Hand-over note after the customer visit

The customer makes field sprayers and sells them through farm-machinery dealers to large farms and spraying contractors. They want a spraying drone with its own charging and filling dock. It has to work all day with nobody beside it, because their buyers can no longer find crews to mix, refill and change batteries. They expect 2,000 systems a year. It is a premium product: reliability comes before price, but dealers will compare it with a manned rig.

What it has to do:
- Carry 85 kg of liquid, with take-off mass under 150 kg, the limit of the buyers' licence class.
- Spray out a full load within 3 minutes at coarse droplets. Droplet size must be adjustable in flight.
- Cover fields up to 300 m from the dock, one load per charge.
- Land by itself, even when a gust brings it in 40 mm off, and be charged and filled again within 10 minutes.
- Mix from at least six of the growers' 25 L cans (350 x 250 x 425 mm), and hold two loads ready.
- Lose no rinsings to the ground.

Site and handling:
- The dock's plot is 4 m square, and the turning rotors must stay inside it at landing and take-off.
- The dock stands on levelled ground without foundations. With the aircraft aboard and every vessel empty it must stand in a 20 m/s wind.
- The site gives 380 V three-phase at 32 A, a water hose and a waste tank. The farm has mobile coverage for satellite corrections.
- Everything lives outdoors in rain, dust and drifting crop chemicals.
- For the road, the aircraft must fold by hand, without tools, to under 2 m wide. A hoist and a transport stand are available.
- The emergency stop must sit 0.6 to 1.7 m above the ground, as the standard asks.

Dealers do the servicing, so arms, pumps and electronics should come off separately.

# The design

**What 85 kg asks of the lift**

The licence class leaves 65 kg for the empty aircraft. I budget 62 kg, so take-off is 147 kg, or 1,442 N. Each of four rotors then carries 361 N in hover. I size them for 570 N at 2,300 rpm, 1.58 times hover, for gusts and climbing.

Six rotors could survive a dead motor. Within a 3.3 m span, with 100 mm between discs, six can be 1.03 m across and four 1.6 m. The six have 37% less disc area and need about 26% more hover power. I draw four, so a motor failure brings the aircraft down. That stays open: the customer must be asked, and a no means more rotors or a parachute. Either way it must never fly over people: its routes need a clear margin, to be worked out from height and speed, and the dock a fence with a stop switch outside and a gate that must be locked before take-off and until the rotors stand still again. The fence may need more ground than the plot, if the customer grants it. At 1,600 mm diameter and 1,700 mm spacing they span 3.3 m, which leaves 350 mm each side.

**Rotor torque has little to spare**

Ideal hover power per rotor is 361^1.5 / √(2 × 1.2 × 2.01) = 3.1 kW. At an assumed efficiency of 0.75 that is 4.2 kW at about 1,830 rpm, or 21.7 N m. Full thrust needs about 34 N m. The direct-drive outrunner gives 22 N m rated and 40 peak, so a full tank leaves almost no continuous margin. Below an efficiency of 0.74 it needs a longer stator. The load falls as it sprays. A reducer would add mass, noise and a wearing part.

The shaft runs in two 6004 bearings. The lower one takes thrust; the upper outer ring floats on a wave washer.

Each blade pulls about 8.1 kN at full speed. Its M8 bolt is held by a plate below and a cap above, so the shear is 8,100 / (2 × 36.6) = 111 MPa. The blades are moulded in PA6-GF30, gated in the eye so that the fibres run round it and along the blade. I estimate 22 MPa in the neck from this pull alone; the lift's bending must be added, and fatigue needs testing.

**Arms that fold but never open in flight**

A plain cantilever arm puts 570 N × 889 mm on the root clamp. That is 134 MPa in a 44.45 x 3 mm 6061 tube, too much for a load that cycles. A strut from the mid-arm joint to the tank pulls with an estimated 1,230 N at full thrust, on a line 286 mm from the clamp's edge. That brings the tube there down to (570 × 889 − 1,230 × 286) / 3,795 = 41 MPa. The 8 mm camera-cable hole raises it locally; fatigue there must be worked out.

The fold pin lies 45 mm below the tube's axis, so thrust presses the joint's faces together. The sprung latch on top only holds the arm's weight at rest.

The struts' pull would bend a 4 mm polyethylene wall. Two M6 rods through the tank tie opposite brackets together. They have to be guided across by hand through the 80 mm filler opening.

**Landing without legs**

The tank reaches 452 mm below the feet. Skids would have to be longer than that, would cost payload, and would not centre anything on a flat deck. Instead, short feet under the joints drop into four troughs on the dock's posts, and the tank hangs inside the frame. The price, still to be put to the customer, is that the aircraft can't stand on open ground. A forced landing tips it over, so the flight computer must cut and brake the rotors at touchdown. Satellite positioning, two beacons on the dock and a landing camera bring it in.

Each trough has a steep wing and a flatter brim, and catches a foot 52 mm off. They lie in two crossing directions, so together they centre the aircraft. When the filling spout's nose reaches the port's mouth, the seats have cut the error to 37 mm at worst; the mouth takes 38. The spout floats on rubber buffers for the rest.

**Charging and filling in one stop**

Swapping batteries needs a robot and spare packs. Charging in place needs only contacts in the feet: charging current through the front pair, a stop loop through the rear. The site's supply gives √3 × 380 × 32 = 21 kVA, which suits an 18 kW charger. At 240 A the 22 Ah pack takes at least 5.5 minutes. The fill pump moves 60 L/min, so 85 L takes 1.4 minutes meanwhile.

Below the deck, a 190 L mixer stands between two rows of four cans. Load cells under all three weigh what goes in, and each can has its own dosing pump. Four moulded tunnels tie the mixer's long walls together.

**Spraying**

Fixed nozzles tie droplet size to pressure. A spinning disc sets it by speed. At 21 L/min and 10,000 rpm, a 58 mm disc needs 0.35 kg/s × 1,047 rad/s × 0.029² = 0.31 N m. The motor gives 0.3 rated and 0.5 peak, so this flow needs a stronger one. At 14.2 L/min, enough for 3 minutes, it is 0.21 N m. At 16,000 rpm the flow must drop to 12 L/min, or 0.28 N m; drag comes on top and must be measured.

Each flexible-impeller pump moves 6 mL a turn, or 21.6 L/min at 3,600 rpm. I estimate 0.41 N m against 0.5 rated. A funnel stands under each atomiser of the landed aircraft and takes rinsings to the waste hose.

**How it is made at 2,000 a year**

- Knuckles, motor blocks, bases and bells come four to an aircraft, which pays for A380 die-casting dies. Bearing seats, sockets and mounting faces are machined. Draft and cored holes follow from the process.
- Covers, feet, latches and seats are injection-moulded.
- The tank and mixer are closed hollow shapes, so they are rotation-moulded in HDPE.
- The dock is sawn tube and laser-cut plate, welded, powder-coated and bolted with M8. Bushes cross the tubes at clamping bolts, so that these don't crush them.
- Battery modules, motors' active parts, bearings, sensors, pumps' motors, charger and valves are bought.

**Cables, hoses and stopping**

Two 16 mm² cores and a CAN pair run through each arm. Two loose turns in the outer tube give the 90 mm that folding takes. The rear arms also carry the spray hose. The controller sits in the motor block, under a gasketed cap, and gives its heat to the block's walls in the rotor's wash.

The dock's stop switch drops the charger and pumps and opens the loop through the rear feet, which kills the seated aircraft's drives. A key switch on the aircraft locks them out for service.

**Assembly and service**

Shelf, posts, liquid unit, deck, top ring and cabinet go up in that order. On the aircraft, the tank gets its fittings first, then the centre frame, battery, inner arms, struts and outer arms. Covers follow, and rotors go on last, after the motors' directions are checked. An outer arm comes off at one pin once its cables and hose are released. Pumps unscrew from their bracket, and the flight computer lies under the hood.

**Check against the brief**

- Payload 85 kg: not shown. Thrust is enough, 2,280 N against 1,442, but hover takes 21.7 of the motors' 22 N m. Continuous heating at full load is to be tested.
- Take-off mass under 150 kg: not shown. The estimated 147 kg leaves only 3 kg; all pieces must be added up and weighed.
- Full load in 3 minutes: met on flow, with 0.21 of the disc motors' 0.3 N m; 85 / 42 = 2.0 minutes needs stronger ones. The finest setting takes 3.5. Droplet size adjusts with disc speed; whether it is coarse at this flow is to be tested.
- 300 m range: a minute out, two spraying and a minute back take about 0.75 of 1.47 kWh; a third minute of spraying adds about 0.2. To be tested. Hovering fully loaded would empty the battery in about 5 minutes.
- Landing 40 mm off: not shown. The seats catch 52 mm, which leaves 12 mm, or 0.8° of heading error. The spout has only about 1 mm to spare, less than a welded frame varies, so the port needs a wider mouth.
- Ready in 10 minutes: not shown. Charging slows near full and from 55 °C. The hottest day that keeps the 10 minutes is to be worked out; hotter sites need more battery cooling.
- Six cans, two loads: met, eight cans and 190 L.
- No rinsings on the ground: funnels and mixer drain lead to the waste hose; splash is to be tested.
- 4 m plot: met by the rotors, 3.3 m. The fence may need more ground.
- 20 m/s wind: estimated limit 24 m/s with all vessels empty, to be tested. That is 24² / 20² = 1.44 on the wind's force, but tipping is usually checked for 1.5 / 0.9 = 1.67. Dock and aircraft weigh 262 kg, so the shelf needs 262 × (1.67 / 1.44 − 1) = 42 kg of ballast by this estimate; the test sets the final weight.
- Site supply: to be tested. With 1 kW at 24 V, the 18 kW charger needs efficiency × power factor above 0.90 to keep within 21 kVA, or less current.
- Rain and chemicals: to be tested.
- Folding under 2 m: met at about 1.8 m, with the blades swung parallel and pointing up.
- Emergency stop: met on the dock, 1.65 m. The one outside the fence must sit between 0.6 and 1.7 m, too.
- Separate service units: met.
- All day alone: not shown. Battery life at this charging rate, impeller wear and a day's chemicals are to be worked out.
- Price: not costed.

**Not yet in the model that follows**

- Fence, gate lock, outer stop switch and route margins: no flight without them.
- Rotor cut and braking at touchdown: no flight without them.
- Ballast: no dock is set up without it.
- A wider mouth on the fill port: no landing on the dock without it.

design.py (build123d, millimetres) builds the pieces and their assembly, and ends with product, the parts list, where each made piece names the folder of its shop programs. Its other words: bodies: what moves as one, the first standing still; joins: how the copies of a body hold; joints: a tree, each at 0 in the pose drawn; stops: copies that meet at the end of a range; followers: pushed along until they touch; springs: their two ends; cables: drawn only; order: each copy with the way it comes from, and how far; show: about six seconds of the product at work; bends: pressed aside as the other moves; carries: the load of its use; yearly: how many are made in a year; spec: the ratings, loads, sizes and flows of such a product; drives: what moves each axis; tools: tool points with their payload; balances: it walks, flies, swims or balances. Part 1 of 5:

FILE: design.py
"""Four-rotor spraying drone, hovering over its charging and filling dock."""

import math
from collections import namedtuple
from contextlib import contextmanager

from build123d import *


CUT, KEEP = Mode.SUBTRACT, Mode.INTERSECT
X, Y, Z = Vector(1, 0, 0), Vector(0, 1, 0), Vector(0, 0, 1)
SIDES = (-1, 1)
PITCH = {3: 0.5, 4: 0.7, 5: 0.8, 6: 1, 8: 1.25, 10: 1.5, 12: 1.75}
TAP_DRILL = {3: 2.5, 4: 3.3, 5: 4.2, 6: 5, 8: 6.8, 10: 8.5}

# A drilled hole: its mouth, its way, its size and full depth; tap is the depth of its thread.
Bore = namedtuple("Bore", "at along d depth tap ream", defaults=(0, False))


def sin(degrees):
    return math.sin(math.radians(degrees))


def cos(degrees):
    return math.cos(math.radians(degrees))


def tan(degrees):
    return math.tan(math.radians(degrees))


def corners(u, v, at=(0, 0)):
    return [(at[0] + i * u, at[1] + j * v) for i in SIDES for j in SIDES]


def around(radius, count, start=0, at=(0, 0)):
    return [(at[0] + radius * cos(start + 360 * k / count), at[1] + radius * sin(start + 360 * k / count)) for k in range(count)]


# ---------------------------------------------------------------- Sketches and features


def rect(width, height, radius=0, *at):
    with BuildSketch() as sketch:
        with Locations(*(at or [(0, 0)])):
            RectangleRounded(width, height, radius) if radius else Rectangle(width, height)
    return sketch.sketch


def disc(diameter, *at):
    with BuildSketch() as sketch:
        with Locations(*(at or [(0, 0)])):
            Circle(diameter / 2)
    return sketch.sketch


def outline(points, radius=0):
    area = sum(a[0] * b[1] - b[0] * a[1] for a, b in zip(points, [*points[1:], points[0]]))
    with BuildSketch() as sketch:
        Polygon(*(points if area > 0 else points[::-1]), align=None)
        if radius:
            fillet(sketch.vertices(), radius)
    return sketch.sketch


def hexagon(across):
    with BuildSketch() as sketch:
        RegularPolygon(across / 2, 6, major_radius=False)
    return sketch.sketch


def pad(sketch, axis, start, end, draft=0, mode=Mode.ADD):
    """Extrudes a sketch along an axis, narrowing by the draft. Across X it lies in (y, z), across Y in (x, z)."""
    plane = {X: Plane.YZ.offset(start), Y: Plane.XZ.offset(-start), Z: Plane.XY.offset(start)}[axis]
    way = axis * (1 if end > start else -1)
    faces = [face if face.normal_at().dot(way) > 0 else -face for face in (plane * sketch).faces()]
    return extrude(faces, abs(end - start), dir=way, taper=draft, mode=mode)


def spin(profile, mode=Mode.ADD, at=Location()):
    """Revolves a profile of (radius, z) points about Z."""
    solid = revolve(Plane.XZ * outline(profile), Axis.Z, mode=Mode.PRIVATE)
    add(at * solid, mode=mode)


def drill(holes):
    tools = []
    for hole in holes:
        r = (TAP_DRILL[hole.d] if hole.tap else hole.d) / 2
        thread = [(hole.d / 2, 0), (hole.d / 2, hole.tap), (r, hole.tap)] if hole.tap else [(r, 0)]
        tool = revolve(Plane.XZ * outline([(0, 0), *thread, (r, hole.depth), (0, hole.depth + r / tan(59))]), Axis.Z, mode=Mode.PRIVATE)
        tools.append(Plane(hole.at, z_dir=hole.along).location * tool)
    add(tools, mode=CUT)


def strip(points, thickness, radius):
    """Section of a bent sheet: points run along the middle of its thickness, radius is the bends' inner one."""
    with BuildSketch() as sketch:
        with BuildLine():
            FilletPolyline(*points, radius=radius + thickness / 2)
        trace(line_width=thickness)
    return sketch.sketch


def tube(width, height, wall, axis, start, end):
    pad(rect(width, height, 2 * wall), axis, start, end)
    pad(rect(width - 2 * wall, height - 2 * wall, wall), axis, start, end, mode=CUT)


def pan(width, length, heights, thickness, radius):
    """A sheet on z = 0 with its four edges bent up: heights are those of its long sides and of its ends."""
    bend = thickness + radius
    for across, along, height, axis in ((width, length, heights[0], Y), (length, width, heights[1], X)):
        pad(channel(across, height, thickness, radius), axis, bend - along / 2, along / 2 - bend)


def channel(width, height, thickness, radius):
    half, low = (width - thickness) / 2, thickness / 2
    return strip([(-half, height), (-half, low), (half, low), (half, height)], thickness, radius)


def pipe(diameter, wall, axis, start, end):
    pad(disc(diameter), axis, start, end)
    pad(disc(diameter - 2 * wall), axis, start, end, mode=CUT)


# ---------------------------------------------------------------- Standard parts

CAP_HEADS = {3: (5.5, 2.5), 4: (7, 3), 5: (8.5, 4), 6: (10, 5), 8: (13, 6)}  # ISO 4762: head, key
BUTTON_HEADS = {3: (5.7, 1.65, 2), 4: (7.6, 2.2, 2.5), 5: (9.5, 2.75, 3), 6: (10.5, 3.3, 4), 8: (14, 4.4, 5)}  # ISO 7380: head, height, key
PAN_HEADS = {3.5: (6.6, 2.9), 4.2: (8, 3.5), 4.8: (9.1, 4), 6.3: (12, 5.2)}  # tapping screws: head, height
E_CLIPS = {5: (11, 0.7), 7: (14, 0.9), 8: (16, 1), 9: (18.5, 1.1)}  # DIN 6799: outside, thickness
RIVET_NUTS = {5: (7, 10, 1.5, 14.5, 7.5), 6: (9, 13, 1.5, 22, 9), 8: (11, 16, 1.5, 19, 11)}  # hole, head, head's height with its seal, body, thread
LOCK_NUTS = {4: (7, 3.2, 1.8), 5: (8, 4.7, 1.5), 8: (13, 6.8, 2.4)}  # ISO 10511: across the flats, height, collar


def make_cap_screw(d, length):
    head, key = CAP_HEADS[d]
    with BuildPart() as screw:
        spin([(0, -length), (0.4 * d, -length), (d / 2, 0.1 * d - length), (d / 2, 0), (head / 2, 0), (head / 2, 0.9 * d), (head / 2 - 0.1 * d, d), (0, d)])
        pad(hexagon(key), Z, d, d / 2, mode=CUT)
    return screw.part


def make_button_screw(d, length):
    head, height, key = BUTTON_HEADS[d]
    with BuildPart() as screw:
        spin([(0, -length), (0.4 * d, -length), (d / 2, 0.1 * d - length), (d / 2, 0), (head / 2, 0), (head / 2, 0.2 * height), (0.4 * head, 0.65 * height), (0.62 * key, height), (0, height)])
        pad(hexagon(key), Z, height, 0.35 * height, mode=CUT)
    return screw.part


def make_tapping_screw(d, length):
    head, height = PAN_HEADS[d]
    with BuildPart() as screw:
        spin([(0, -length), (0.1 * d, -length), (d / 2, 0.8 * d - length), (d / 2, 0), (head / 2, 0), (head / 2, 0.55 * height), (head / 3, height), (0, height)])
        pad(rect(0.55 * head, 0.12 * head) + rect(0.12 * head, 0.55 * head), Z, height, 0.4 * height, mode=CUT)
    return screw.part


def make_nut(d, across, height, collar=0):
    with BuildPart() as nut:
        pad(hexagon(across), Z, 0, height)
        if collar:
            pad(disc(across - 0.8), Z, height, height + collar, 20)
        pad(disc(d), Z, 0, height + collar, mode=CUT)
    return nut.part


def make_washer(bore, outside, thickness):
    with BuildPart() as washer:
        pipe(outside, (outside - bore) / 2, Z, 0, thickness)
    return washer.part


def make_e_clip(groove):
    outside, thickness = E_CLIPS[groove]
    with BuildPart() as clip:
        pad(disc(outside) - disc(groove) - rect(outside, 0.84 * groove, 0, (outside / 2, 0)), Z, 0, thickness)
    return clip.part


def make_rivet_nut(d):
    hole, head, height, body, thread = RIVET_NUTS[d]
    with BuildPart() as nut:
        spin([(0, -body - 2), (hole / 2 - 0.05, -body - 2), (hole / 2 - 0.05, 0), (head / 2, 0), (head / 2, height), (0.56 * d, height), (0.56 * d, thread - body), (d / 2, thread - body), (d / 2, -body - 1), (0, -body - 1)])
    return nut.part


def make_dowel(d, length):
    with BuildPart() as pin:
        spin([(0, 0), (0.4 * d, 0), (d / 2, 0.1 * d), (d / 2, length - 0.1 * d), (0.4 * d, length), (0, length)])
    return pin.part


def make_disc_spring(bore, outside, thickness, fitted):
    with BuildPart() as spring:
        spin([(outside / 2, 0), (outside / 2, thickness), (bore / 2, fitted), (bore / 2, fitted - thickness)])
    return spring.part


def make_wave_washer(bore, outside, thickness, fitted):
    r, low, high = outside / 2, thickness / 2, fitted - thickness / 2
    with BuildPart() as washer:
        pad(strip([(-r - 1, low), (4 - r, low), (-4, high), (4, high), (r - 4, low), (r + 1, low)], thickness, 10), Y, -outside, outside)
        pad(disc(outside) - disc(bore), Z, 0, fitted, mode=KEEP)
    return washer.part


def make_o_ring(bore, cord):
    with BuildPart() as ring:
        Torus((bore + cord) / 2, cord / 2)
    return ring.part


def make_spring_pin(d, length):
    with BuildPart() as pin:
        pad(disc(d) - disc(0.6 * d) - rect(d, 0.15 * d, 0, (d / 2, 0)), Z, -length / 2, length / 2)
    return pin.part


def make_spring(outside, wire, fitted):
    with BuildPart() as spring:
        pipe(outside, wire, Z, 0, fitted)
    return spring.part


GROMMET_LIP, SEAL_SQUEEZE = 2, 0.9


def make_grommet(bore, hole, wall, flange):
    """A push-in grommet, with a tapered bead that snaps in behind the wall. The wall's outer face lies on z = 0."""
    r, end = hole / 2, -wall - GROMMET_LIP
    with BuildPart() as grommet:
        spin([(bore / 2, GROMMET_LIP), (r + flange / 2, GROMMET_LIP), (r + flange, 0), (r, 0), (r, -wall), (r + 0.8, -wall), (r - 0.5, end), (bore / 2, end)])
    return grommet.part


def make_tank_seal(pipe_d, hole, wall):
    """A grommet that its pipe squeezes against the hole."""
    return make_grommet(pipe_d - SEAL_SQUEEZE, hole + SEAL_SQUEEZE, wall, 3)


BARB_D, BARB_BORE, HOSE_D, CLIP_W = 12, 9, 14, 6  # spigots for a 10 x 14 hose, and its ear clip


def hose_barb(at, length):
    """A spigot from the place's origin along its z, with one barb at the end."""
    r = BARB_D / 2
    spin([(0, 0), (r, 0), (r, length - 6), (r + 0.7, length - 6), (r - 0.2, length), (0, length)], at=at)


def make_hose_clip():
    with BuildPart() as clip:
        pad(disc(HOSE_D + 1.8) + rect(4, 6, 0.8, (HOSE_D / 2 + 1.5, 0)) - disc(HOSE_D + 0.6), Z, -CLIP_W / 2, CLIP_W / 2)
    return clip.part


def make_lip_seal(bore, outside, width):
    r, lip = outside / 2, bore / 2
    with BuildPart() as seal:
        spin([(lip + 1.2, 0), (r, 0), (r, width), (r - 1.2, width), (r - 1.2, 1.5), (lip + 2, 1.5), (lip + 1.6, width - 0.5), (lip, 0.7 * width), (lip, 0.6 * width)])
    return seal.part


# ---------------------------------------------------------------- Arms
# An arm's pieces are drawn about the point where its tubes' axis meets the motor's; +x points outward.

MOTOR_SPAN = 850  # each motor from the aircraft's two middle planes
ARM_ANGLE = 40  # from the cross axis
ARM_REACH = MOTOR_SPAN * (cos(ARM_ANGLE) + sin(ARM_ANGLE))  # the motor from the centre, along the arm
INNER_D, INNER_WALL = 44.45, 3
OUTER_D, OUTER_WALL = 57.15, 2.1
BOND = 0.1  # play of a bonded tube in its socket
INNER_ENDS, OUTER_ENDS = (-941, -375), (-330, -46)
INNER_LOCK, OUTER_LOCKS = -416, (-296, -78)  # M4 screws in the sockets, whose ends stand in the bonded tubes' holes
COLLAR_X = -750

FOLD_FACE, FOLD_X, FOLD_Z, FOLD_PIN = -335, -326, -45, 10  # the hinge lies under the tube, so thrust shuts it
KNUCKLE_L, KNUCKLE_W, KNUCKLE_TOP = 105, 58, 58
KNUCKLE_X = FOLD_FACE - KNUCKLE_L / 2
LUG_Y = 24.2  # inner faces of the hinge's fork
CHEEK_Y, CHEEK_L = 14.6, 73
CATCH_X, CATCH_TOP = FOLD_X, 47
LATCH_X, LATCH_Z, LATCH_PIN = -405, 44, 6
LATCH_W, LATCH_RIM, LATCH_TOP, LATCH_WALL = 63, 22, 70, 3
LATCH_TAIL, LATCH_BROW, LATCH_NOSE = -446, -306, -240
LATCH_SPRING_X, LATCH_SPRING_Z = -424, 28
LATCH_SPRING = (12, 1.4, LATCH_TOP - LATCH_WALL - LATCH_SPRING_Z)  # outside, wire, fitted length
FOOT_X, FOOT_L, FOOT_W, SOLE_Z, SOLE = -379, 86, 47, -108, 4
SOLE_L, SOLE_W = 96, 54
CONTACT_X, CONTACT_HOLE = -362, 16  # contact in the sole: charging in front, the stop loop at the rear
STRUT_D, STRUT_WALL, STRUT_PIN = 25.4, 1.6, 8
STRUT_TOP = (-404, -80)
STRUT_NECK, STRUT_SOCKET, STRUT_END_D, STRUT_LOCK = 43, 40, 32, 64  # from the eye


def lock_holes(x, radius, d, depth, tap=0):
    return [Bore((x, side * radius, 0), -side * Y, d, depth, tap) for side in SIDES]


INNER_TUBE_HOLES = [*lock_holes(INNER_LOCK, INNER_D / 2, 4.2, 9), Bore((COLLAR_X, 0, INNER_D / 2), -Z, 8, 9)]
OUTER_TUBE_HOLES = [hole for x in OUTER_LOCKS for hole in lock_holes(x, OUTER_D / 2, 4.2, 8)]


def make_inner_tube():
    with BuildPart() as arm:
        pipe(INNER_D, INNER_WALL, X, *INNER_ENDS)
        drill(INNER_TUBE_HOLES)
    return arm.part


def make_outer_tube():
    with BuildPart() as arm:
        pipe(OUTER_D, OUTER_WALL, X, *OUTER_ENDS)
        drill(OUTER_TUBE_HOLES)
    return arm.part


def cross_hole(x, z, d, width, ream=False):
    return Bore((x, width / 2, z), -Y, d, width + 1, 0, ream)


INNER_KNUCKLE_HOLES = [
    cross_hole(FOLD_X, FOLD_Z, FOLD_PIN, KNUCKLE_W, True),
    cross_hole(LATCH_X, LATCH_Z, LATCH_PIN + 0.1, KNUCKLE_W),
    cross_hole(*STRUT_TOP, STRUT_PIN + 0.1, 2 * CHEEK_Y + 8),
    *lock_holes(INNER_LOCK, KNUCKLE_W / 2, 4, 12, 9),
    Bore((CONTACT_X, 0, -28), Z, CONTACT_HOLE, 14),  # charging cable
]


def contact_room():
    """Keeps the cheeks away from the live contact and its nut."""
    with BuildPart() as room:
        pad(rect(24, KNUCKLE_W, 0, (CONTACT_X, 0)), Z, SOLE_Z + SOLE, SOLE_Z + 32, 1)
    return room.part


def make_inner_knuckle(cast=False):
    middle, back = (KNUCKLE_X, 0), FOLD_FACE - KNUCKLE_L
    lug = outline([(FOLD_FACE - 12, FOLD_Z), (FOLD_X - 3, FOLD_Z - 9.5), (FOLD_X + 7, FOLD_Z + 7), (FOLD_FACE - 1, -27), (FOLD_FACE - 12, -27)]) + disc(20, (FOLD_X, FOLD_Z))
    with BuildPart() as fork:
        plan = rect(50, KNUCKLE_W / 2 - LUG_Y, 0, *[(FOLD_X, side * (KNUCKLE_W / 2 + LUG_Y) / 2) for side in SIDES])
        pad(plan, Z, FOLD_Z, FOLD_Z + 20, 1)
        pad(plan, Z, FOLD_Z, FOLD_Z - 12, 1)
        pad(lug, Y, -KNUCKLE_W, KNUCKLE_W, mode=KEEP)
    with BuildPart() as knuckle:
        pad(rect(KNUCKLE_L, KNUCKLE_W, 4, middle), Z, FOLD_Z, KNUCKLE_TOP, 1)
        pad(rect(KNUCKLE_L - 12, KNUCKLE_W - 10, 2, middle), Z, KNUCKLE_TOP, 14.5, 0.75, CUT)
        pad(rect(KNUCKLE_L - 9, 2 * LUG_Y, 2, middle), Z, FOLD_Z, -14.5, 0.75, CUT)
        pad(rect(20, 2 * LUG_Y, 0, (FOLD_FACE, 0)), Z, FOLD_Z, -33, 1, CUT)  # room for the outer knuckle's lugs
        pad(disc(INNER_D + 7), X, back + 3, FOLD_FACE - 3)  # sleeve
        add(fork.part)
        pad(rect(CHEEK_L, 7, 1.5, *[(FOOT_X, side * CHEEK_Y) for side in SIDES]), Z, -18, SOLE_Z + SOLE, 0.6)
        add(contact_room(), mode=CUT)
        pad(disc(15, (LATCH_SPRING_X, 0)), Z, 20, LATCH_SPRING_Z, 3)
        pad(disc(8.6, (LATCH_SPRING_X, 0)), Z, LATCH_SPRING_Z, LATCH_SPRING_Z + 4, 10)
        pad(disc(INNER_D - 0.8), X, back, INNER_ENDS[1] - 0.5, 0.6, CUT)
        pad(disc(INNER_D - 3), X, INNER_ENDS[1] - 1, FOLD_FACE, 0.6, CUT)
        if not cast:
            pad(disc(INNER_D + BOND), X, back, INNER_ENDS[1], mode=CUT)
            drill(INNER_KNUCKLE_HOLES)
    return knuckle.part


SLEEVE_D, SLEEVE_L = 67, 58
OUTER_KNUCKLE_HOLES = [cross_hole(FOLD_X, FOLD_Z, FOLD_PIN, 2 * LUG_Y, True), *lock_holes(OUTER_LOCKS[0], SLEEVE_D / 2, 4, 10, 7)]


def make_outer_knuckle(cast=False):
    floor, mouth = OUTER_ENDS[0], OUTER_ENDS[0] + SLEEVE_L
    lug = outline([(FOLD_X - 9.5, FOLD_Z), (FOLD_X, FOLD_Z - 9.5), (FOLD_X + 22, FOLD_Z - 9), (mouth - 8, -22), (FOLD_X - 9, -22)]) + disc(19, (FOLD_X, FOLD_Z))
    with BuildPart() as fork:
        section = rect(6.4, 50, 0, *[(side * (LUG_Y - 3.5), FOLD_Z + 5) for side in SIDES])
        pad(section, X, FOLD_X, mouth, 0.75)
        pad(section, X, FOLD_X, FOLD_X - 10, 0.75)
        pad(lug, Y, -KNUCKLE_W, KNUCKLE_W, mode=KEEP)
    with BuildPart() as knuckle:
        pad(disc(SLEEVE_D), X, FOLD_X, mouth, 0.75)
        pad(disc(SLEEVE_D), X, FOLD_X, FOLD_FACE - 3, 2)
        pad(rect(26, 20, 2, (0, CATCH_TOP - 10)), X, CATCH_X, FOLD_FACE - 3, 2)  # the latch hooks behind this
        pad(rect(19, 8, 1.5, (0, CATCH_TOP - 9)), X, FOLD_FACE - 3, CATCH_X - 4.5, 3, CUT)
        stop = [(FOLD_FACE - (z - FOLD_Z) * tan(1), z) for z in (FOLD_Z, KNUCKLE_TOP)]
        pad(outline([*stop, (KNUCKLE_X, KNUCKLE_TOP), (KNUCKLE_X, FOLD_Z)]), Y, -KNUCKLE_W, KNUCKLE_W, mode=CUT)  # stop face
        add(fork.part)
        pad(disc(OUTER_D - 0.8), X, mouth, floor + 0.5, 0.75, CUT)
        pad(disc(42), X, floor + 1, FOLD_FACE - 3, 2, CUT)
        if not cast:
            pad(disc(OUTER_D + BOND), X, mouth, floor, mode=CUT)
            drill(OUTER_KNUCKLE_HOLES)
    return knuckle.part


LATCH_HOLES = [cross_hole(LATCH_X, LATCH_Z, LATCH_PIN + 0.2, LATCH_W)]


def make_latch(cast=False):
    length, middle, ceiling = LATCH_NOSE - LATCH_TAIL, ((LATCH_NOSE + LATCH_TAIL) / 2, 0), LATCH_TOP - LATCH_WALL
    hook = CATCH_TOP - 8

    def shell(inset):
        with BuildPart() as solid:
            pad(rect(length - 2 * inset, LATCH_W - 2 * inset, 5 - inset, middle), Z, LATCH_RIM, LATCH_TOP - inset, 1)
            pad(outline([(LATCH_BROW - inset / 4, LATCH_TOP - inset), (LATCH_NOSE, 38 - 1.1 * inset), (LATCH_NOSE, LATCH_TOP + 1), (LATCH_BROW - inset / 4, LATCH_TOP + 1)]), Y, -LATCH_W, LATCH_W, mode=CUT)
        return solid.part

    with BuildPart() as ramps:
        pad(rect(50, 2.4, 0, *[(CATCH_X + 27, side * 9) for side in SIDES]), Z, LATCH_TOP, hook, 0.5)
        pad(outline([(CATCH_X + 2, hook), (CATCH_X + 3.2, hook), (CATCH_X + 50, 55.5), (LATCH_BROW - 1, ceiling + 1), (CATCH_X + 2, ceiling + 1)]), Y, -LATCH_W, LATCH_W, mode=KEEP)
    with BuildPart() as latch:
        add(shell(0))
        chamfer(latch.faces().sort_by(Axis.Z)[-1].edges().filter_by(Axis.X), 1.5)
        add(shell(LATCH_WALL), mode=CUT)
        pad(outline([(LATCH_BROW, LATCH_RIM), (LATCH_NOSE, LATCH_RIM), (LATCH_NOSE, 31)]), Y, -LATCH_W, LATCH_W, mode=CUT)
        pad(rect(14, LATCH_W - 9, 0, (LATCH_TAIL, 0)), Z, LATCH_RIM, 52, 2, CUT)  # the tail clears the tube
        pad(rect(3.5, 30, 0, (CATCH_X + 1.58, 0)), Z, ceiling + 1, hook, 0.5)
        pad(outline([(CATCH_X - 1, hook - 1), (CATCH_X + 0.65, hook - 1), (CATCH_X, CATCH_TOP), (CATCH_X - 1, CATCH_TOP)]), Y, -16, 16, mode=CUT)  # a self-locking wedge takes up the play
        add(ramps.part)  # they lift the latch as the arm is raised
        pad(rect(2.4, 30, 0, (FOLD_FACE - 4, 0)), Z, ceiling + 1, KNUCKLE_TOP, 1)  # rests on the knuckle
        pad(disc(8.6, (LATCH_SPRING_X, 0)), Z, ceiling, ceiling - 1.4, 20)
        if not cast:
            drill(LATCH_HOLES)
    return latch.part


FOOT_HOLES = [cross_hole(*STRUT_TOP, STRUT_PIN + 0.1, FOOT_W)]


def make_foot(cast=False):
    floor, top = SOLE_Z + SOLE, FOLD_Z - 0.5
    with BuildPart() as foot:
        pad(rect(SOLE_L, SOLE_W, 6, (FOOT_X, 0)), Z, floor, SOLE_Z, 12)
        pad(rect(6, 12, 1, (FOOT_X + SOLE_L / 2 - 2.5, 0)), Z, floor, SOLE_Z, 1)  # the gate's land, off the face that it stands on
        pad(rect(FOOT_L, FOOT_W, 3.5, (FOOT_X, 0)), Z, floor, top, 0.6)
        pad(rect(FOOT_L - 6.2, FOOT_W - 6.2, 1.5, (FOOT_X, 0)), Z, top, floor, 0.6, CUT)
        pad(rect(2.6, 4.4, 0, *corners(14, CHEEK_Y + 4.9, (FOOT_X + 10, 0))), Z, floor, top, 0.6)  # ribs that bear on the knuckle's cheeks
        pad(rect(14, 26, 0, (FOOT_X - FOOT_L / 2, 0)), Z, top, floor, 1, CUT)  # the strut comes in here
        pad(disc(12.4, (CONTACT_X, 0)), Z, floor, SOLE_Z, 1, CUT)
        if not cast:
            drill(FOOT_HOLES)
    return foot.part


PAD_D, PAD_H, PAD_STEM, PAD_THREAD = 26, 2, 14, 12
PAD_PIN, PAD_END, SOCKET_L, SOCKET_CRIMP = 10, 34, 44, 18  # the stem ends in a plug pin, which its nut passes over


def make_contact_pad():
    r, pin = PAD_THREAD / 2, PAD_PIN / 2
    with BuildPart() as contact:
        spin([(0, -PAD_H), (PAD_D / 2, -PAD_H), (PAD_D / 2, 0), (r, 0), (r, PAD_STEM - 1), (pin, PAD_STEM), (pin, PAD_END - 1), (pin - 1, PAD_END), (0, PAD_END)])
    return contact.part


def make_contact_socket():
    """Its lamellae grip the pad's pin, and the lead is crimped in its upper end."""
    with BuildPart() as socket:
        pad(disc(17), Z, 0, SOCKET_L)
        pad(disc(PAD_PIN - 0.09), Z, 0, PAD_END - PAD_STEM + 1, mode=CUT)
        pad(disc(13.2), Z, SOCKET_L, SOCKET_L - SOCKET_CRIMP, mode=CUT)
    return socket.part


# Headed pins, from under the head: diameter, grip, and the DIN 6799 clip's groove.
PINS = {"Fold pin": (FOLD_PIN - 0.1, KNUCKLE_W + 0.2, 8), "Latch pin": (LATCH_PIN, LATCH_W - 0.2, 5), "Foot pin": (STRUT_PIN, FOOT_W, 7), "Bracket pin": (STRUT_PIN, 35.6, 7)}
PIN_HEAD, PIN_TIP = 2.5, 4


def make_pin(name):
    d, grip, groove = PINS[name]
    r, end, past = d / 2, -grip - PIN_TIP, -grip - E_CLIPS[groove][1] - 0.05
    with BuildPart() as pin:
        spin([(0, PIN_HEAD), (r + 1.5, PIN_HEAD), (r + 2, PIN_HEAD - 0.5), (r + 2, 0), (r, 0), (r, -grip), (groove / 2, -grip), (groove / 2, past), (r, past), (r, end + 0.8), (r - 0.8, end), (0, end)])
    return pin.part


STRUT_END_HOLES = [cross_hole(0, 0, STRUT_PIN + 0.1, 22), cross_hole(STRUT_LOCK, 0, 6, STRUT_END_D), Bore((STRUT_NECK + STRUT_SOCKET, 0, 0), -X, STRUT_D + BOND, STRUT_SOCKET)]


def make_strut_end(cast=False):
    """The eye lies at the origin, and the socket points along +x."""
    mouth = STRUT_NECK + STRUT_SOCKET
    with BuildPart() as end:
        for side in SIDES:
            pad(disc(20), Y, 0, side * 11, 2)
            pad(rect(STRUT_NECK - 6, 19, 0, (STRUT_NECK / 2, 0)), Y, 0, side * 3, 3)
            pad(rect(STRUT_NECK - 6, 5, 0, (STRUT_NECK / 2, 0)), Y, 0, side * 9, 3)
        spin([(0, STRUT_NECK - 6), (STRUT_END_D / 2 - 3, STRUT_NECK - 5), (STRUT_END_D / 2, STRUT_NECK - 1), (STRUT_END_D / 2, mouth), (0, mouth)], at=Rot(0, 90, 0))
        pad(disc(STRUT_D - 0.7), X, mouth, STRUT_NECK + 0.5, 0.8, CUT)
        pad(disc(7.4), Y, 11, -11, 1, CUT)
        if not cast:
            pad(disc(STRUT_D + BOND), X, mouth, STRUT_NECK, mode=CUT)
            drill(STRUT_END_HOLES[:2])
    return end.part


COLLAR_L, COLLAR_SCREW, COLLAR_EAR, COLLAR_TOP, CLAMP_GAP = 42, 33, 4, 29, 1


def make_camera_collar():
    with BuildPart() as collar:
        pad(disc(INNER_D + 7.5), X, -COLLAR_L, COLLAR_L)
        pad(rect(COLLAR_L, 2 * INNER_D), Z, CLAMP_GAP, COLLAR_TOP, 2, KEEP)
        pad(rect(20, 2 * COLLAR_SCREW + 14, 6), Z, CLAMP_GAP, CLAMP_GAP + COLLAR_EAR, 0.75)
        pad(disc(20), Z, 18, COLLAR_TOP, 2)
        pad(disc(INNER_D), X, -COLLAR_L, COLLAR_L, mode=CUT)
        pad(disc(12.1), Z, COLLAR_TOP, 15, 0.5, CUT)
        pad(disc(4.6, *[(0, side * COLLAR_SCREW) for side in SIDES]), Z, CLAMP_GAP + COLLAR_EAR, CLAMP_GAP, 1, CUT)
    return collar.part


def make_dome_camera(stem=12):
    with BuildPart() as camera:
        spin([(0, -5), (stem / 2, -5), (stem / 2, 0), (19, 0), (20, 1), (20, 24), (0, 24)])
        fillet(camera.edges().group_by(Axis.Z)[-1], 14)
        pad(disc(16, (0, 10)), Y, -12, -21, 8)  # lens
    return camera.part


# ---------------------------------------------------------------- Motor block and controller

BLOCK_FACE, BLOCK_BACK, BLOCK_W, BLOCK_TOP, BLOCK_BOTTOM = 44, OUTER_ENDS[1], 78, 50, -54
BLOCK_MID = -2  # height of the pocket's middle
MOTOR_SCREWS, FLANGE_Z = corners(26, 46.5), 44.5
CAP_SCREWS = corners(26, 42.5, (0, BLOCK_MID))
ESC_SCREWS, ESC_SEAT = corners(27, 19), -2  # about the pocket's middle
FOOT_SCREWS = [(0, side * 26) for side in SIDES]  # under the block
HOSE_X, HOSE_HOLE, STALK_CABLE, BLOCK_FLOOR = -29, 17, 10, 5.2
LEAD_SLOT = (35, 25)  # where the phase leads drop into the pocket, and its width
PHASE_LEAD, LEAD_YS = 6, (-7.5, 0, 7.5)
SINK_RIBS = [(side * 30, BLOCK_MID + k * 12.6) for side in SIDES for k in (-1.5, -0.5, 0.5, 1.5)]  # they carry the controller, and lead its heat into the side walls, which stand in the rotor's wash
BLOCK_HOLES = [
    *[Bore((BLOCK_FACE, y, z), -X, 4, 13, 10) for y, z in CAP_SCREWS],
    *[Bore((ESC_SEAT, y, BLOCK_MID + z), -X, 3, 11.5, 9) for y, z in ESC_SCREWS],
    *lock_holes(OUTER_LOCKS[1], SLEEVE_D / 2, 4, 10, 7),
    *[Bore((x, y, BLOCK_TOP), -Z, 6.6, 9) for x, y in MOTOR_SCREWS],
    *[Bore((x, y, BLOCK_BOTTOM), Z, 5, 11, 9) for x, y in FOOT_SCREWS],
    Bore((HOSE_X, 0, BLOCK_BOTTOM), Z, HOSE_HOLE, 8),
    Bore((0, 0, BLOCK_BOTTOM), Z, STALK_CABLE, 8),
]


def make_motor_block(cast=False):
    floor, mouth = BLOCK_BACK + 5, BLOCK_BACK - SLEEVE_L
    with BuildPart() as block:
        pad(rect(BLOCK_W, BLOCK_TOP - BLOCK_BOTTOM + 3.2, 8, (0, (BLOCK_TOP + BLOCK_BOTTOM) / 2)), X, BLOCK_FACE, BLOCK_BACK, 0.75)
        pad(rect(110, 8, 1.5, (0, BLOCK_TOP - 2.7)), X, BLOCK_FACE, -38, 0.6)  # motor flange
        pad(disc(SLEEVE_D), X, BLOCK_BACK, mouth, 0.75)
        pad(rect(BLOCK_W - 8, 96, 4, (0, BLOCK_MID)) - rect(7.4, 19, 3.5, *corners(CAP_SCREWS[-1][0], 48, (0, BLOCK_MID))), X, BLOCK_FACE, floor, 0.75, CUT)
        pad(rect(13, 7.5, 3, *SINK_RIBS), X, floor, ESC_SEAT, 0.6)
        pad(disc(OUTER_D - 0.8), X, mouth, BLOCK_BACK - 0.5, 0.75, CUT)
        pad(disc(46), X, floor, BLOCK_BACK - 1, 2, CUT)
        pad(rect(LEAD_SLOT[1], 16, 0, (0, BLOCK_TOP - 2)), X, BLOCK_FACE, LEAD_SLOT[0] - 7, 2, CUT)
        if not cast:
            pad(rect(200, 200), Z, BLOCK_TOP, BLOCK_TOP + 5, mode=CUT)
            pad(rect(200, 200), Z, BLOCK_BOTTOM, BLOCK_BOTTOM - 5, mode=CUT)
            pad(disc(11.5, *MOTOR_SCREWS), Z, FLANGE_Z, FLANGE_Z - 3, mode=CUT)
            pad(disc(OUTER_D + BOND), X, mouth, BLOCK_BACK, mode=CUT)
            drill(BLOCK_HOLES)
    return block.part


CAP_DECK, CAP_NOSE, CAP_WALL, CAP_H = 68, 82, 2.4, 103.4
CAP_GASKET, CAP_RIM = 1, BLOCK_FACE + 0.8  # the gasket is squeezed by a fifth


def make_red_cap():
    middle, seat = (0, BLOCK_MID), BLOCK_FACE + 3
    with BuildPart() as cap:
        pad(rect(BLOCK_W, CAP_H, 8, middle), X, CAP_RIM, CAP_DECK, 2)
        pad(rect(44, 72, 9, middle), X, CAP_DECK, CAP_NOSE, 24)
        pad(rect(BLOCK_W - 2 * CAP_WALL, CAP_H - 2 * CAP_WALL, 8 - CAP_WALL, middle), X, CAP_RIM, CAP_DECK - CAP_WALL, 2, CUT)
        pad(rect(41, 69, 7.5, middle), X, CAP_DECK - CAP_WALL, CAP_NOSE - CAP_WALL, 24, CUT)
        pad(disc(15, *CAP_SCREWS), X, CAP_DECK - 1, CAP_RIM, 1)
        pad(disc(7.4, *CAP_SCREWS), X, CAP_RIM, BLOCK_FACE, 2)  # they set the gasket's squeeze
        pad(disc(10.6, *CAP_SCREWS), X, CAP_DECK, seat, 1, CUT)
        pad(disc(4.6, *CAP_SCREWS), X, seat, BLOCK_FACE, 1, CUT)
        pad(rect(7, 4.5, 1, *[(side * 28.5, BLOCK_MID + 9 * k) for side in SIDES for k in range(-3, 4)]), X, CAP_DECK, CAP_DECK - 0.8, 3, CUT)  # blind, so that no spray gets in
    return cap.part


def make_cap_gasket():
    middle = (0, BLOCK_MID)
    with BuildPart() as gasket:
        opening = rect(BLOCK_W - 9, 95, 3, middle) - rect(24, 24, 3, *corners(CAP_SCREWS[-1][0] + 5, 47.5, middle))
        pad(rect(BLOCK_W, BLOCK_TOP - BLOCK_BOTTOM, 8, middle) - opening - disc(7.8, *CAP_SCREWS), X, BLOCK_FACE, BLOCK_FACE + CAP_GASKET)
    return gasket.part


def make_block_plug():
    r = HOSE_HOLE / 2 + 0.15
    with BuildPart() as plug:
        spin([(r - 2, 0), (r, 0), (r, 4), (r - 0.8, 5), (0, 5), (0, 3), (r - 2, 3)])
    return plug.part


# The controller's pieces are drawn on the board's underside: x across the arm, y up, z outward
ESC_W, ESC_H, BOARD_T = 66, 74, 1.6
SINK_BASE, SINK_BAND, SINK_EAR, GAP_PAD = 4.76, 30, (12, 48), 0.5  # a band under the switches, and an ear on each row of ribs
TERMINAL_Y, TERMINAL_PITCH, TERMINAL_H, BAR_SCREW = -31, 11, 10, 20.5
LUG_T, ESC_SUPPLY, ESC_SIGNAL = 1.2, [(side * 9, 31) for side in SIDES], (0, 31)
PHASE_XS, TERMINAL_HOLE, SUPPLY_HOLE = [k * TERMINAL_PITCH for k in (-1, 0, 1)], 5, 5.6
SINK_HOLES = [Bore((x, y, 0), -Z, 3.4, SINK_BASE + 1) for x, y in ESC_SCREWS]
# The bridge's capacitors have a board of their own, on two copper posts behind it; the supply leads end there.
LINK, LINK_Y, LINK_GAP, LEAD_HOLE = (44, 58), 8, 12, 6.5
LINK_POSTS, LINK_SIGNAL = [(x, y - LINK_Y) for x, y in ESC_SUPPLY], (ESC_SIGNAL[0], ESC_SIGNAL[1] - LINK_Y)
LINK_LEADS, SIGNAL_HOLE = [(side * 7, 9) for side in SIDES], 5


def sink_outline(margin=0):
    """It leaves the board's back free round the terminal's pins and the posts."""
    width, length = SINK_EAR
    with BuildSketch() as sketch:
        Rectangle(ESC_W, SINK_BAND + 2 * margin)
        with Locations(*[(side * (ESC_W - width - margin) / 2, 0) for side in SIDES]):
            Rectangle(width + margin, length + 2 * margin)
        fillet(sketch.vertices(), 2)
    return sketch.sketch


def make_heat_sink(cut=False):
    with BuildPart() as sink:
        pad(sink_outline(), Z, -SINK_BASE, 0)
        if not cut:
            drill(SINK_HOLES)
    return sink.part


def make_gap_pad():
    with BuildPart() as sheet:
        pad(sink_outline(0.5) - disc(3.4, *ESC_SCREWS), Z, 0, GAP_PAD)
    return sheet.part


def make_motor_controller():
    with BuildPart() as board:
        pad(rect(ESC_W, ESC_H, 2) - disc(3.2, *ESC_SCREWS) - disc(SUPPLY_HOLE, *ESC_SUPPLY) - disc(TERMINAL_HOLE, *[(x, TERMINAL_Y) for x in PHASE_XS]), Z, 0, BOARD_T)
    return board.part


def make_link_board():
    with BuildPart() as board:
        pad(rect(*LINK, 2) - disc(SUPPLY_HOLE, *LINK_POSTS) - disc(LEAD_HOLE, *LINK_LEADS) - disc(SIGNAL_HOLE, LINK_SIGNAL), Z, 0, BOARD_T)
    return board.part


def make_link_post():
    with BuildPart() as post:
        pad(disc(SUPPLY_HOLE - 0.1), Z, 2 * BOARD_T, -LINK_GAP - 2 * BOARD_T)
        pad(disc(8), Z, 0, -LINK_GAP)
    return post.part


def make_phase_terminal():
    with BuildPart() as strip_:
        pad(rect(2 * BAR_SCREW + 7, 10, 1), Z, 0, TERMINAL_H)
        pad(disc(4, *[(x, 0) for x in PHASE_XS]), Z, TERMINAL_H, 1, mode=CUT)
        pad(disc(3, *[(side * BAR_SCREW, 0) for side in SIDES]), Z, TERMINAL_H, 1, mode=CUT)
    return strip_.part


def make_ring_lug():
    with BuildPart() as lug:
        pad(disc(9) + rect(7, 11, 0, (0, 5.5)) - disc(4.3), Z, 0, LUG_T)
        pad(disc(8, (0, 4)), Y, 10, 26)
        pad(disc(6, (0, 4)), Y, 26, 12, mode=CUT)
    return lug.part


def make_insulating_bar():
    with BuildPart() as bar:
        pad(rect(2 * BAR_SCREW + 9, 14, 3), Z, 0, 2.5, 2)
        pad(rect(34.6, 13.6, 2), Z, 0, 8.5, 2)
        pad(rect(31.6, 16, 1, (0, 3)), Z, 0, 6.5, 2, CUT)
        pad(disc(3.5, *[(side * BAR_SCREW, 0) for side in SIDES]), Z, 2.5, 0, 1, CUT)
    return bar.part


# ---------------------------------------------------------------- Motor and rotor

MOTOR_D, RIM_Z, BASE_FLOOR = 148, 70, 4
BEARING = (20, 27, 42, 12)  # 6004-2RS C3: bore, inner ring, outside, width
BEARING_SEAT, FLOATING_SEAT = BEARING[2] - 0.02, BEARING[2] + 0.02  # N7 below, where the thrust is taken; G7 above
WAVE_WASHER = (35, 41, 0.4, 2)  # under the upper outer ring, 3.5 high when free: bore, outside, thickness, fitted height
LOW_BEARING, TOWER_TOP, TOWER_D = 66, 114, 50
STATOR_D, STACK_Z, STACK, SLOTS, POLES = 136, 78, 30, 36, 42
AIR_GAP, MAGNET, RING_BORE, RING_ENDS = 0.6, 3, 143.2, (72, 116)
BELL_WEB, BELL_TOP, HUB_Z, BELL_SPIGOT = 120, 124, 135, 6
HUB_SCREWS = around(23, 4, 45)
SHAFT_D, BELL_BORE = BEARING[0] + 0.01, BEARING[0] - 0.03  # k5, and a press fit
SHAFT_HEAD_D, SHAFT_HEAD = 28, 4.5
BASE_HOLES = [Bore((x, y, BLOCK_TOP), Z, 6, 18, 16) for x, y in MOTOR_SCREWS]
BELL_HOLES = [Bore((x, y, HUB_Z), -Z, 6, 19, 17) for x, y in HUB_SCREWS]


def make_motor_base(cast=False):
    r, seat, floor = MOTOR_D / 2, BEARING_SEAT / 2, BLOCK_TOP + BASE_FLOOR
    low, high, raw = LOW_BEARING + BEARING[3], TOWER_TOP - BEARING[3] - WAVE_WASHER[3], BLOCK_TOP - 0.5
    with BuildPart() as base:
        spin([(seat - 0.3, raw), (r - 3, raw), (r - 0.6, floor), (r, RIM_Z), (r - 2.8, RIM_Z), (r - 3.6, floor + 1.5), (r - 5, floor), (29, floor), (27.6, floor + 1.5), (27.2, STACK_Z + 0.5),
              (25.8, STACK_Z + 0.5), (25.4, TOWER_TOP + 0.5), (seat - 0.4, TOWER_TOP + 0.5), (seat - 0.7, high + 0.5), (19.3, high + 0.5), (19, low - 0.5), (seat - 0.7, low - 0.5)])
        pad(disc(13.5, *MOTOR_SCREWS), Z, floor, floor + 10, 2)
        pad(disc(4.5, *MOTOR_SCREWS), Z, floor + 10, raw, 1, CUT)
        pad(rect(11, LEAD_SLOT[1], 4, (LEAD_SLOT[0] + 1, 0)), Z, floor, raw, 3, CUT)
        for k in range(20):
            pad(Rot(0, 0, 18 * k + 9) * rect(5.5, 13, 2, (64.5, 0)), Z, floor, raw, 3, CUT)  # air and drain slots
        if not cast:
            pad(disc(2 * MOTOR_D), Z, BLOCK_TOP, raw, mode=CUT)
            pad(disc(60), Z, TOWER_TOP, TOWER_TOP + 1, mode=CUT)
            pad(disc(60) - disc(TOWER_D), Z, STACK_Z, TOWER_TOP, mode=CUT)
            pad(disc(2 * seat), Z, raw, low, mode=CUT)
            pad(disc(FLOATING_SEAT), Z, TOWER_TOP, high, mode=CUT)
            drill(BASE_HOLES)
    return base.part


def make_lead_grommet():
    at, floor = (LEAD_SLOT[0] + 1, 0), BLOCK_TOP + BASE_FLOOR
    with BuildPart() as grommet:
        pad(rect(11.3, LEAD_SLOT[1] + 0.3, 4, at), Z, floor, BLOCK_TOP + 0.2)
        pad(rect(13.4, LEAD_SLOT[1] + 2.4, 5, at), Z, floor, floor + 1.5)
        pad(disc(PHASE_LEAD, *[(at[0], y) for y in LEAD_YS]), Z, BLOCK_TOP, floor + 1.5, mode=CUT)
    return grommet.part


def make_stator():
    with BuildPart() as stator:
        with BuildSketch(Plane.XY.offset(STACK_Z)):
            Circle(51)
            Circle(46, mode=CUT)
            Circle(TOWER_D / 2 + 4)
            with PolarLocations(37, 6, 30):
                Rectangle(20, 4)
            with PolarLocations(58.5, SLOTS):
                Rectangle(16, 4.4)
            with PolarLocations(STATOR_D / 2 - 1.2, SLOTS):
                Rectangle(2, 9.4)
            Circle((TOWER_D + 0.05) / 2, mode=CUT)
        extrude(amount=STACK)
    return stator.part


def make_windings():
    with BuildPart() as coil:
        pad(rect(8.6, STACK + 12, 3, (0, STACK_Z + STACK / 2)) - rect(4.4, STACK, 0, (0, STACK_Z + STACK / 2)), X, 51.2, 65.6)
    with BuildPart() as windings:
        pipe(106, 4, Z, STACK_Z - 6.5, STACK_Z - 2)  # the phases' connecting ring
        with PolarLocations(0, SLOTS):
            add(coil.part)
    return windings.part


def make_magnet_ring():
    with BuildPart() as ring:
        pipe(MOTOR_D, (MOTOR_D - RING_BORE) / 2, Z, *RING_ENDS)
        with BuildSketch(Plane.XY.offset(STACK_Z)):
            with PolarLocations(STATOR_D / 2 + AIR_GAP + MAGNET / 2 + 0.1, POLES):
                Rectangle(MAGNET + 0.2, 8.4)
        extrude(amount=STACK)
    return ring.part


def make_motor_bell(cast=False):
    r, shoulder, shaft = MOTOR_D / 2, RING_ENDS[1], BEARING[0] / 2
    spigot = RING_BORE / 2 - 0.03
    with BuildPart() as bell:
        spin([(shaft - 0.4, HUB_Z + 0.5), (15.6, HUB_Z + 0.5), (16, BELL_TOP), (r - 6, BELL_TOP), (r - 0.3, shoulder + 3.5), (r, shoulder - 0.5), (spigot + 0.7, shoulder - 0.5), (spigot + 0.4, shoulder - BELL_SPIGOT),
              (r - 5.6, shoulder - BELL_SPIGOT), (r - 6, BELL_WEB - 2), (r - 8, BELL_WEB), (14.5, BELL_WEB), (13, BELL_WEB - 1.5), (12.8, TOWER_TOP - 0.5), (shaft - 0.8, TOWER_TOP - 0.5)])
        pad(disc(12.5, *HUB_SCREWS), Z, BELL_TOP, HUB_Z + 0.5, 2)
        pad(rect(8, 5, 0, (17, 0)).rotate(Axis.Z, 45) + rect(8, 5, 0, (-17, 0)).rotate(Axis.Z, 45) + rect(8, 5, 0, (17, 0)).rotate(Axis.Z, -45) + rect(8, 5, 0, (-17, 0)).rotate(Axis.Z, -45), Z, BELL_TOP, HUB_Z + 0.5, 2)
        pad(disc(4.5, *HUB_SCREWS), Z, HUB_Z + 0.5, BELL_WEB, 1, CUT)
        pad(disc(24, *around(48, 8)), Z, BELL_TOP, BELL_WEB, 3, CUT)  # vents
        if not cast:
            pad(disc(70), Z, HUB_Z, HUB_Z + 1, mode=CUT)
            pad(disc(40), Z, TOWER_TOP, TOWER_TOP - 1, mode=CUT)
            pad(disc(2 * MOTOR_D) - disc(2 * spigot), Z, shoulder, shoulder - BELL_SPIGOT, mode=CUT)
            pad(disc(BELL_BORE), Z, TOWER_TOP, HUB_Z, mode=CUT)
            drill(BELL_HOLES)
    return bell.part


def make_bearing_ring(outer):
    bore, land, outside, width = BEARING
    with BuildPart() as ring:
        add(make_washer(land + 0.1, outside, width) if outer else make_washer(bore, land, width))
        pad(disc(land + 0.1) - disc(land - 2 + 0.1 * outer), Z, width / 2 - 2 + 0.05 * outer, width / 2 + 2 - 0.05 * outer, mode=Mode.ADD if outer else CUT)
    return ring.part


SHAFT_END, SHAFT_HOLE = LOW_BEARING + 0.5, (8, 27, 22)  # tapped: size, depth, thread


def make_motor_shaft():
    r, head = SHAFT_D / 2, SHAFT_HEAD_D / 2
    with BuildPart() as shaft:
        spin([(0, SHAFT_END), (r - 0.8, SHAFT_END), (r, SHAFT_END + 0.8), (r, HUB_Z), (head, HUB_Z), (head, HUB_Z + SHAFT_HEAD - 0.8), (head - 0.8, HUB_Z + SHAFT_HEAD), (0, HUB_Z + SHAFT_HEAD)])
        drill([Bore((0, 0, SHAFT_END), Z, *SHAFT_HOLE)])
    return shaft.part


SPACER = (20.2, 25.4, TOWER_TOP - LOW_BEARING - 2 * BEARING[3])  # between the inner rings: bore, outside, length
ROTOR_D, BLADE_PIN, BLADE_ROOT, BLADE_EYE = 1600, 52, 18, 56  # a blade of 0.41 kg pulls 8.1 kN at 2300 rpm: 18 MPa across the eye, 22 in the neck
BLADE_WASHER = (20.2, 42, 1)
BLADE_SPRING = (20.4, 40, 1, 1.7)  # DIN 2093 C 40, 2.3 high when free: bore, outside, thickness, fitted height
BLADE_BUSH = (8.1, 20, BLADE_WASHER[2] + BLADE_ROOT + BLADE_SPRING[3])  # bore, outside, length
HUB_PLATE, HUB_EAR, HUB_TOP = 4.76, 6, 178
BLADE_SEAT = HUB_Z + HUB_PLATE
HUB_CAP_Z = BLADE_SEAT + BLADE_BUSH[2]
BLADE_BOLTS = [(side * BLADE_PIN, 0) for side in SIDES]
HUB_PLATE_HOLES = [Bore((x, y, BLADE_SEAT), -Z, 8, HUB_PLATE + 2, 0, True) for x, y in BLADE_BOLTS]
HUB_CAP_HOLES = [Bore((x, y, HUB_CAP_Z + HUB_EAR), -Z, 8, HUB_EAR + 2, 0, True) for x, y in BLADE_BOLTS]


def hub_outline():
    end = BLADE_PIN + 21
    return outline([(-end, -17), (-24, -33), (24, -33), (end, -17), (end, 17), (24, 33), (-24, 33), (-end, 17)], 12)


def make_hub_plate(cut=False):
    with BuildPart() as plate:
        pad(hub_outline() - disc(SHAFT_HEAD_D + 0.2) - disc(6.6, *HUB_SCREWS) - disc(7.5, *BLADE_BOLTS), Z, HUB_Z, BLADE_SEAT)
        if not cut:
            drill(HUB_PLATE_HOLES)
    return plate.part


def make_hub_cap(cast=False):
    ear = HUB_CAP_Z + HUB_EAR
    with BuildPart() as cap:
        pad(hub_outline(), Z, HUB_CAP_Z, ear, 5)
        with BuildSketch(Plane.XY.offset(ear)):
            RectangleRounded(84, 52, 22)
        with BuildSketch(Plane.XY.offset(HUB_TOP)):
            RectangleRounded(52, 50, 10)
        loft(ruled=True)
        with BuildSketch(Plane.XY.offset(HUB_CAP_Z)):
            RectangleRounded(82, 45, 20)
        with BuildSketch(Plane.XY.offset(HUB_TOP - 3.5)):
            RectangleRounded(48, 42, 8)
        loft(ruled=True, mode=CUT)
        pad(disc(17.5, *HUB_SCREWS), Z, HUB_TOP - 2, BLADE_SEAT, 1)
        pad(disc(11.6, *HUB_SCREWS), Z, HUB_TOP, BLADE_SEAT + 5, 1, CUT)
        pad(disc(6.8, *HUB_SCREWS), Z, BLADE_SEAT + 5, BLADE_SEAT, 1.5, CUT)
        if not cast:
            drill(HUB_CAP_HOLES)
    return cap.part

# Stations from the blade's bolt: distance, chord, pitch angle, thickness, sweep
BLADE = [(6, 50, 0, 14.6, 0), (40, 50, 0, 14.6, 0), (85, 66, 10, 11.5, -4), (150, 102, 17, 7.6, -12), (230, 116, 16, 6, -15), (350, 104, 13, 5.7, -12),
         (500, 82, 10, 5.2, -8), (640, 60, 8, 4, -6), (715, 42, 7, 3.2, -8), (ROTOR_D / 2 - BLADE_PIN, 22, 7, 2.6, -13)]
FOIL = [(0, 0), (0.04, 0.42), (0.12, 0.78), (0.3, 1), (0.55, 0.85), (0.8, 0.45), (1, 0)]  # share of the chord, share of the thickness
BLADE_LAND = 1.8  # blunt edges, where the mould parts
BLADE_SKIN, BLADE_WEB = 3.8, 2.5  # it is gated by the web across its bore, so that no flow line crosses the eye
BLADE_SLOT, BLADE_RINGS = 3, [(15.4, 0), (22.4, 30)]  # two rows of slots in each face of the eye: radius, and the angle of the first spoke
# Grooves under the neck: where each starts, and where it ends
BLADE_GROOVES = [(60, -21, 150, -25), (23, -14.5, 175, -17.5), (27, -7.5, 195, -10), (28, -0.5, 205, -2), (27.5, 6.5, 210, 6), (24.5, 13.5, 210, 14), (18.5, 20.5, 195, 22), (90, 27, 175, 30)]
BLADE_HOLES = [Bore((0, 0, BLADE_ROOT + 4), -Z, BLADE_BUSH[1] + 0.1, 2 * BLADE_ROOT, 0, True)]  # it takes the sprue's stub and the gate away


def blade_slots():
    """They leave the eye three rings, tied by staggered spokes."""
    with BuildSketch() as slots:
        for radius, first in BLADE_RINGS:
            spoke = math.degrees((BLADE_WEB + BLADE_SLOT) / radius)
            for k in range(6):
                SlotArc(Edge.make_circle(radius, start_angle=first + 60 * k + spoke / 2, end_angle=first + 60 * (k + 1) - spoke / 2), BLADE_SLOT)
    return slots.sketch


def blade_grooves(hand):
    """They leave the neck a skin, and ribs along it."""
    with BuildSketch() as grooves:
        for x0, y0, x1, y1 in BLADE_GROOVES:
            SlotArc(Edge.make_line((x0, hand * y0), (x1, hand * y1)), 3.4)
    return grooves.sketch


def make_blade(hand, cast=False):
    """hand is 1 if it turns anticlockwise, seen from above."""
    with BuildPart() as blade:
        for x, chord, pitch, thickness, sweep in BLADE:
            above = 0.5 + 0.25 * min(pitch / 7, 1)
            faces = [[(hand * (sweep + chord * (0.5 - u)), chord * (0.5 - u) * tan(pitch) + side * (BLADE_LAND / 2 + share * t * (thickness - BLADE_LAND))) for u, t in FOIL] for side, share in ((1, above), (-1, 1 - above))]
            with BuildSketch(Plane.YZ.offset(x)):
                with BuildLine():
                    for face in faces:
                        Spline(*face)
                    for end in (0, -1):
                        Line(faces[0][end], faces[1][end])
                make_face()
        foil = loft()
        for side in SIDES:
            pad(disc(BLADE_EYE), Z, 0, side * BLADE_ROOT / 2, 3)
            pad(blade_slots(), Z, side * BLADE_ROOT / 2, side * BLADE_WEB / 2, 1, CUT)
            pad(disc(BLADE_BUSH[1] - 0.6), Z, side * BLADE_ROOT / 2, side * BLADE_WEB / 2, 1, CUT)
        with BuildPart(mode=CUT):
            add(Pos(0, 0, -BLADE_SKIN) * foil)
            pad(disc(BLADE_EYE + 4), Z, -BLADE_SKIN, -BLADE_ROOT)
            pad(blade_grooves(hand), Z, -20, 20, 0.6, KEEP)
        if not cast:
            drill(BLADE_HOLES)
    return blade.part


# ---------------------------------------------------------------- Guard loops and atomisers

LOOP_DROP, LOOP_BAR, LOOP_WALL = 82, 4, 3.2
LOOP_HOLES = [Bore((x, y, BLOCK_BOTTOM), -Z, 5.3, LOOP_BAR + 1) for x, y in FOOT_SCREWS]


def make_guard_loop(cast=False):
    top, rung, bottom = BLOCK_BOTTOM, BLOCK_BOTTOM - 42, BLOCK_BOTTOM - LOOP_DROP

    def window(high, low, radius):
        half = [38 - 18 * (top - z) / LOOP_DROP - LOOP_WALL * (high < top) for z in (high, low)]
        return outline([(-half[0], high), (-half[1], low), (half[1], low), (half[0], high)], radius)

    with BuildPart() as loop:
        for side in SIDES:
            pad(window(top, bottom, 7), Y, 0, side * 7, 0.6)
            pad(rect(18, LOOP_BAR + 0.2, 0.8, (0, top - LOOP_BAR / 2 - 0.1)), Y, 0, side * 32, 0.5)  # ears
        for side in SIDES:
            pad(window(top - LOOP_BAR, rung + LOOP_WALL / 2, 3) + window(rung - LOOP_WALL / 2, bottom + LOOP_WALL, 4), Y, side * 7, 0, 0.6, CUT)
        if not cast:
            drill(LOOP_HOLES)
    return loop.part


STALK_D, STALK_END, STALK_WALL = 30, -172, 2.5
ATOMISER_D, ATOMISER_L, ATOMISER_SHAFT, ATOMISER_FLAT, ATOMISER_BARB = 42, 56, 8, 3, 12
ATOMISER_SCREWS = [(0, side * 6.5) for side in SIDES]
DISC_D, DISC_Z, DISC_HUB = 58, -12, 9  # from the motor's underside


def make_atomiser_stalk():
    under = BLOCK_BOTTOM - LOOP_BAR
    with BuildPart() as stalk:
        pad(rect(2.2, 62, 0, (-8, 0), (8, 0)), Z, under, under - 28, 0.6)
        pad(outline([(-30, under), (30, under), (9, under - 27), (-9, under - 27)]), X, -STALK_D, STALK_D, mode=KEEP)  # gussets
        pad(rect(36, 64, 12), Z, BLOCK_BOTTOM, BLOCK_BOTTOM - LOOP_BAR, 0.6)
        pad(disc(STALK_D), Z, BLOCK_BOTTOM - LOOP_BAR, STALK_END, 0.6)
        pad(disc(STALK_D - 2 * STALK_WALL), Z, BLOCK_BOTTOM, STALK_END + 3.5, 0.6, CUT)
        pad(disc(5.4, *FOOT_SCREWS), Z, BLOCK_BOTTOM, BLOCK_BOTTOM - LOOP_BAR, 1, CUT)
        pad(disc(3.4, *ATOMISER_SCREWS) + disc(6), Z, STALK_END + 3.5, STALK_END, 1, CUT)
    return stalk.part


STALK_CLIP_Z, STALK_CLIP_BORE = -104, 29.1


def make_stalk_clip():
    with BuildPart() as clip:
        pad(disc(STALK_CLIP_BORE + 4) + disc(HOSE_D + 4.4, (HOSE_X, 0)) + rect(12, 8, 0, (HOSE_X / 2 - 4, 0)) - disc(STALK_CLIP_BORE) - disc(HOSE_D + 0.4, (HOSE_X, 0)), Z, 0, -12)
    return clip.part


def make_atomiser_motor():
    """Its top lies on z = 0. The spray runs through a drip-stop valve and the jacket, and leaves over the disc."""
    with BuildPart() as motor:
        pad(disc(ATOMISER_D), Z, 0, -ATOMISER_L)
        chamfer(motor.edges().group_by(Axis.Z)[-1], 5)
        pad(rect(30, 15, 7, (HOSE_X + 7.5, 0)), Z, -12, -48)
        hose_barb(Pos(HOSE_X, 0, -12), ATOMISER_BARB + 12)
        pad(disc(BARB_BORE, (HOSE_X, 0)), Z, ATOMISER_BARB, -44, mode=CUT)
        pad(disc(7, (0, -42)), X, HOSE_X, -10, mode=CUT)
        pad(disc(7, (-13, 0)), Z, -42, -ATOMISER_L, mode=CUT)
        pad(disc(3, *ATOMISER_SCREWS), Z, 0, -8, mode=CUT)
        pad(disc(ATOMISER_SHAFT + 0.06), Z, -ATOMISER_L, -20, mode=CUT)
    return motor.part


def d_section(diameter, flat):
    return disc(diameter) - rect(diameter, diameter, 0, (flat + diameter / 2, 0))


def make_atomiser_shaft():
    shoulder = -ATOMISER_L + DISC_Z + DISC_HUB
    with BuildPart() as shaft:
        pad(disc(ATOMISER_SHAFT), Z, -20.05, shoulder)
        pad(d_section(ATOMISER_SHAFT, ATOMISER_FLAT), Z, shoulder, shoulder - DISC_HUB + 0.3)
        pad(disc(4), Z, shoulder - DISC_HUB, shoulder + 4, mode=CUT)
    return shaft.part


def make_atomiser_disc():
    r = DISC_D / 2
    with BuildPart() as dish:
        spin([(0, 0), (r - 9, 0), (r, 4), (r, 5.6), (r - 9.4, 2.2), (7.2, 2.2), (6.8, DISC_HUB), (0, DISC_HUB)])
        for k in range(12):
            pad(Rot(0, 0, 30 * k) * rect(15, 1.4, 0, (18, 0)), Z, 2, 6, 2)  # vanes
        pad(d_section(ATOMISER_SHAFT + 0.2, ATOMISER_FLAT + 0.1), Z, DISC_HUB, 0, 0.5, CUT)
    return dish.part


# ---------------------------------------------------------------- Tank
# The aircraft's own pieces are drawn about its centre, at the height of the arms' axes; the nose points to -y.

# Its eight-sided sections: height, half width, half length, and the corner faces' distance along the arms.
TANK = [(-72, 186, 292, 314), (-160, 290, 338, 365), (-212, 298, 348, 372), (-335, 256, 320, 332), (-560, 108, 105, 138)]
TANK_EDGE, TANK_WALL = 50, 4
TANK_TOP, TANK_PARTING, TANK_BOTTOM = TANK[0][0], TANK[2][0], TANK[-1][0]
TANK_SCREWS = [(side * 145, y) for side in SIDES for y in (-170, 45, 170)]
BRACKET_Z, RADAR_Z, PUMPS_Z, HANGER_SCREW = -276, -532, -496, 35
BRACKET_L, BRACKET_W, BRACKET_BASE = 86, 66, 5.5
BRACKET_PIN_X, BRACKET_RISE = -13, 40  # the strut's line meets the tie rod's in the tank's wall
BRACKET_PITCH, BRACKET_WING = 34, 25  # two screws between the cheeks, and two beside them, where the tank's corner face is wide
BRACKET_SCREWS = {hand: [(-BRACKET_PITCH, 0), (0, 0), *[(side * BRACKET_PITCH, -hand * BRACKET_WING) for side in SIDES]] for hand in SIDES}
PORT_AT, PORT_HOLE, PORT_SCREWS = (-50, -22), 56, around(41, 3)
OUTLETS, OUTLET_D, OUTLET_HOLE = [(18, 30), (58, 4)], 22, 30
BREATHER_HOLE, BREATHER_Z, BREATHER_Y = 32, -116, -190
FILLER_HOLE, FILLER_Y = 80, 40  # for cleaning, and for guiding the tie rods across
LEVEL_AT, METER_Z, METER_X, METER_SCREW, METER_AXIS = (42, -42), -385, 92, 22, 18
ARMS = [Pos(sx * MOTOR_SPAN, sy * MOTOR_SPAN) * Rot(0, 0, math.degrees(math.atan2(sy * sin(ARM_ANGLE), sx * cos(ARM_ANGLE)))) for sy in SIDES for sx in SIDES]


def tank_face(z, column):
    """Distance and lean of the tank's faces in that column of TANK, at the height z."""
    upper, lower = next((a, b) for a, b in zip(TANK, TANK[1:]) if a[0] >= z >= b[0])
    slope = (upper[column] - lower[column]) / (upper[0] - lower[0])
    return lower[column] + slope * (z - lower[0]), math.degrees(math.atan(slope))
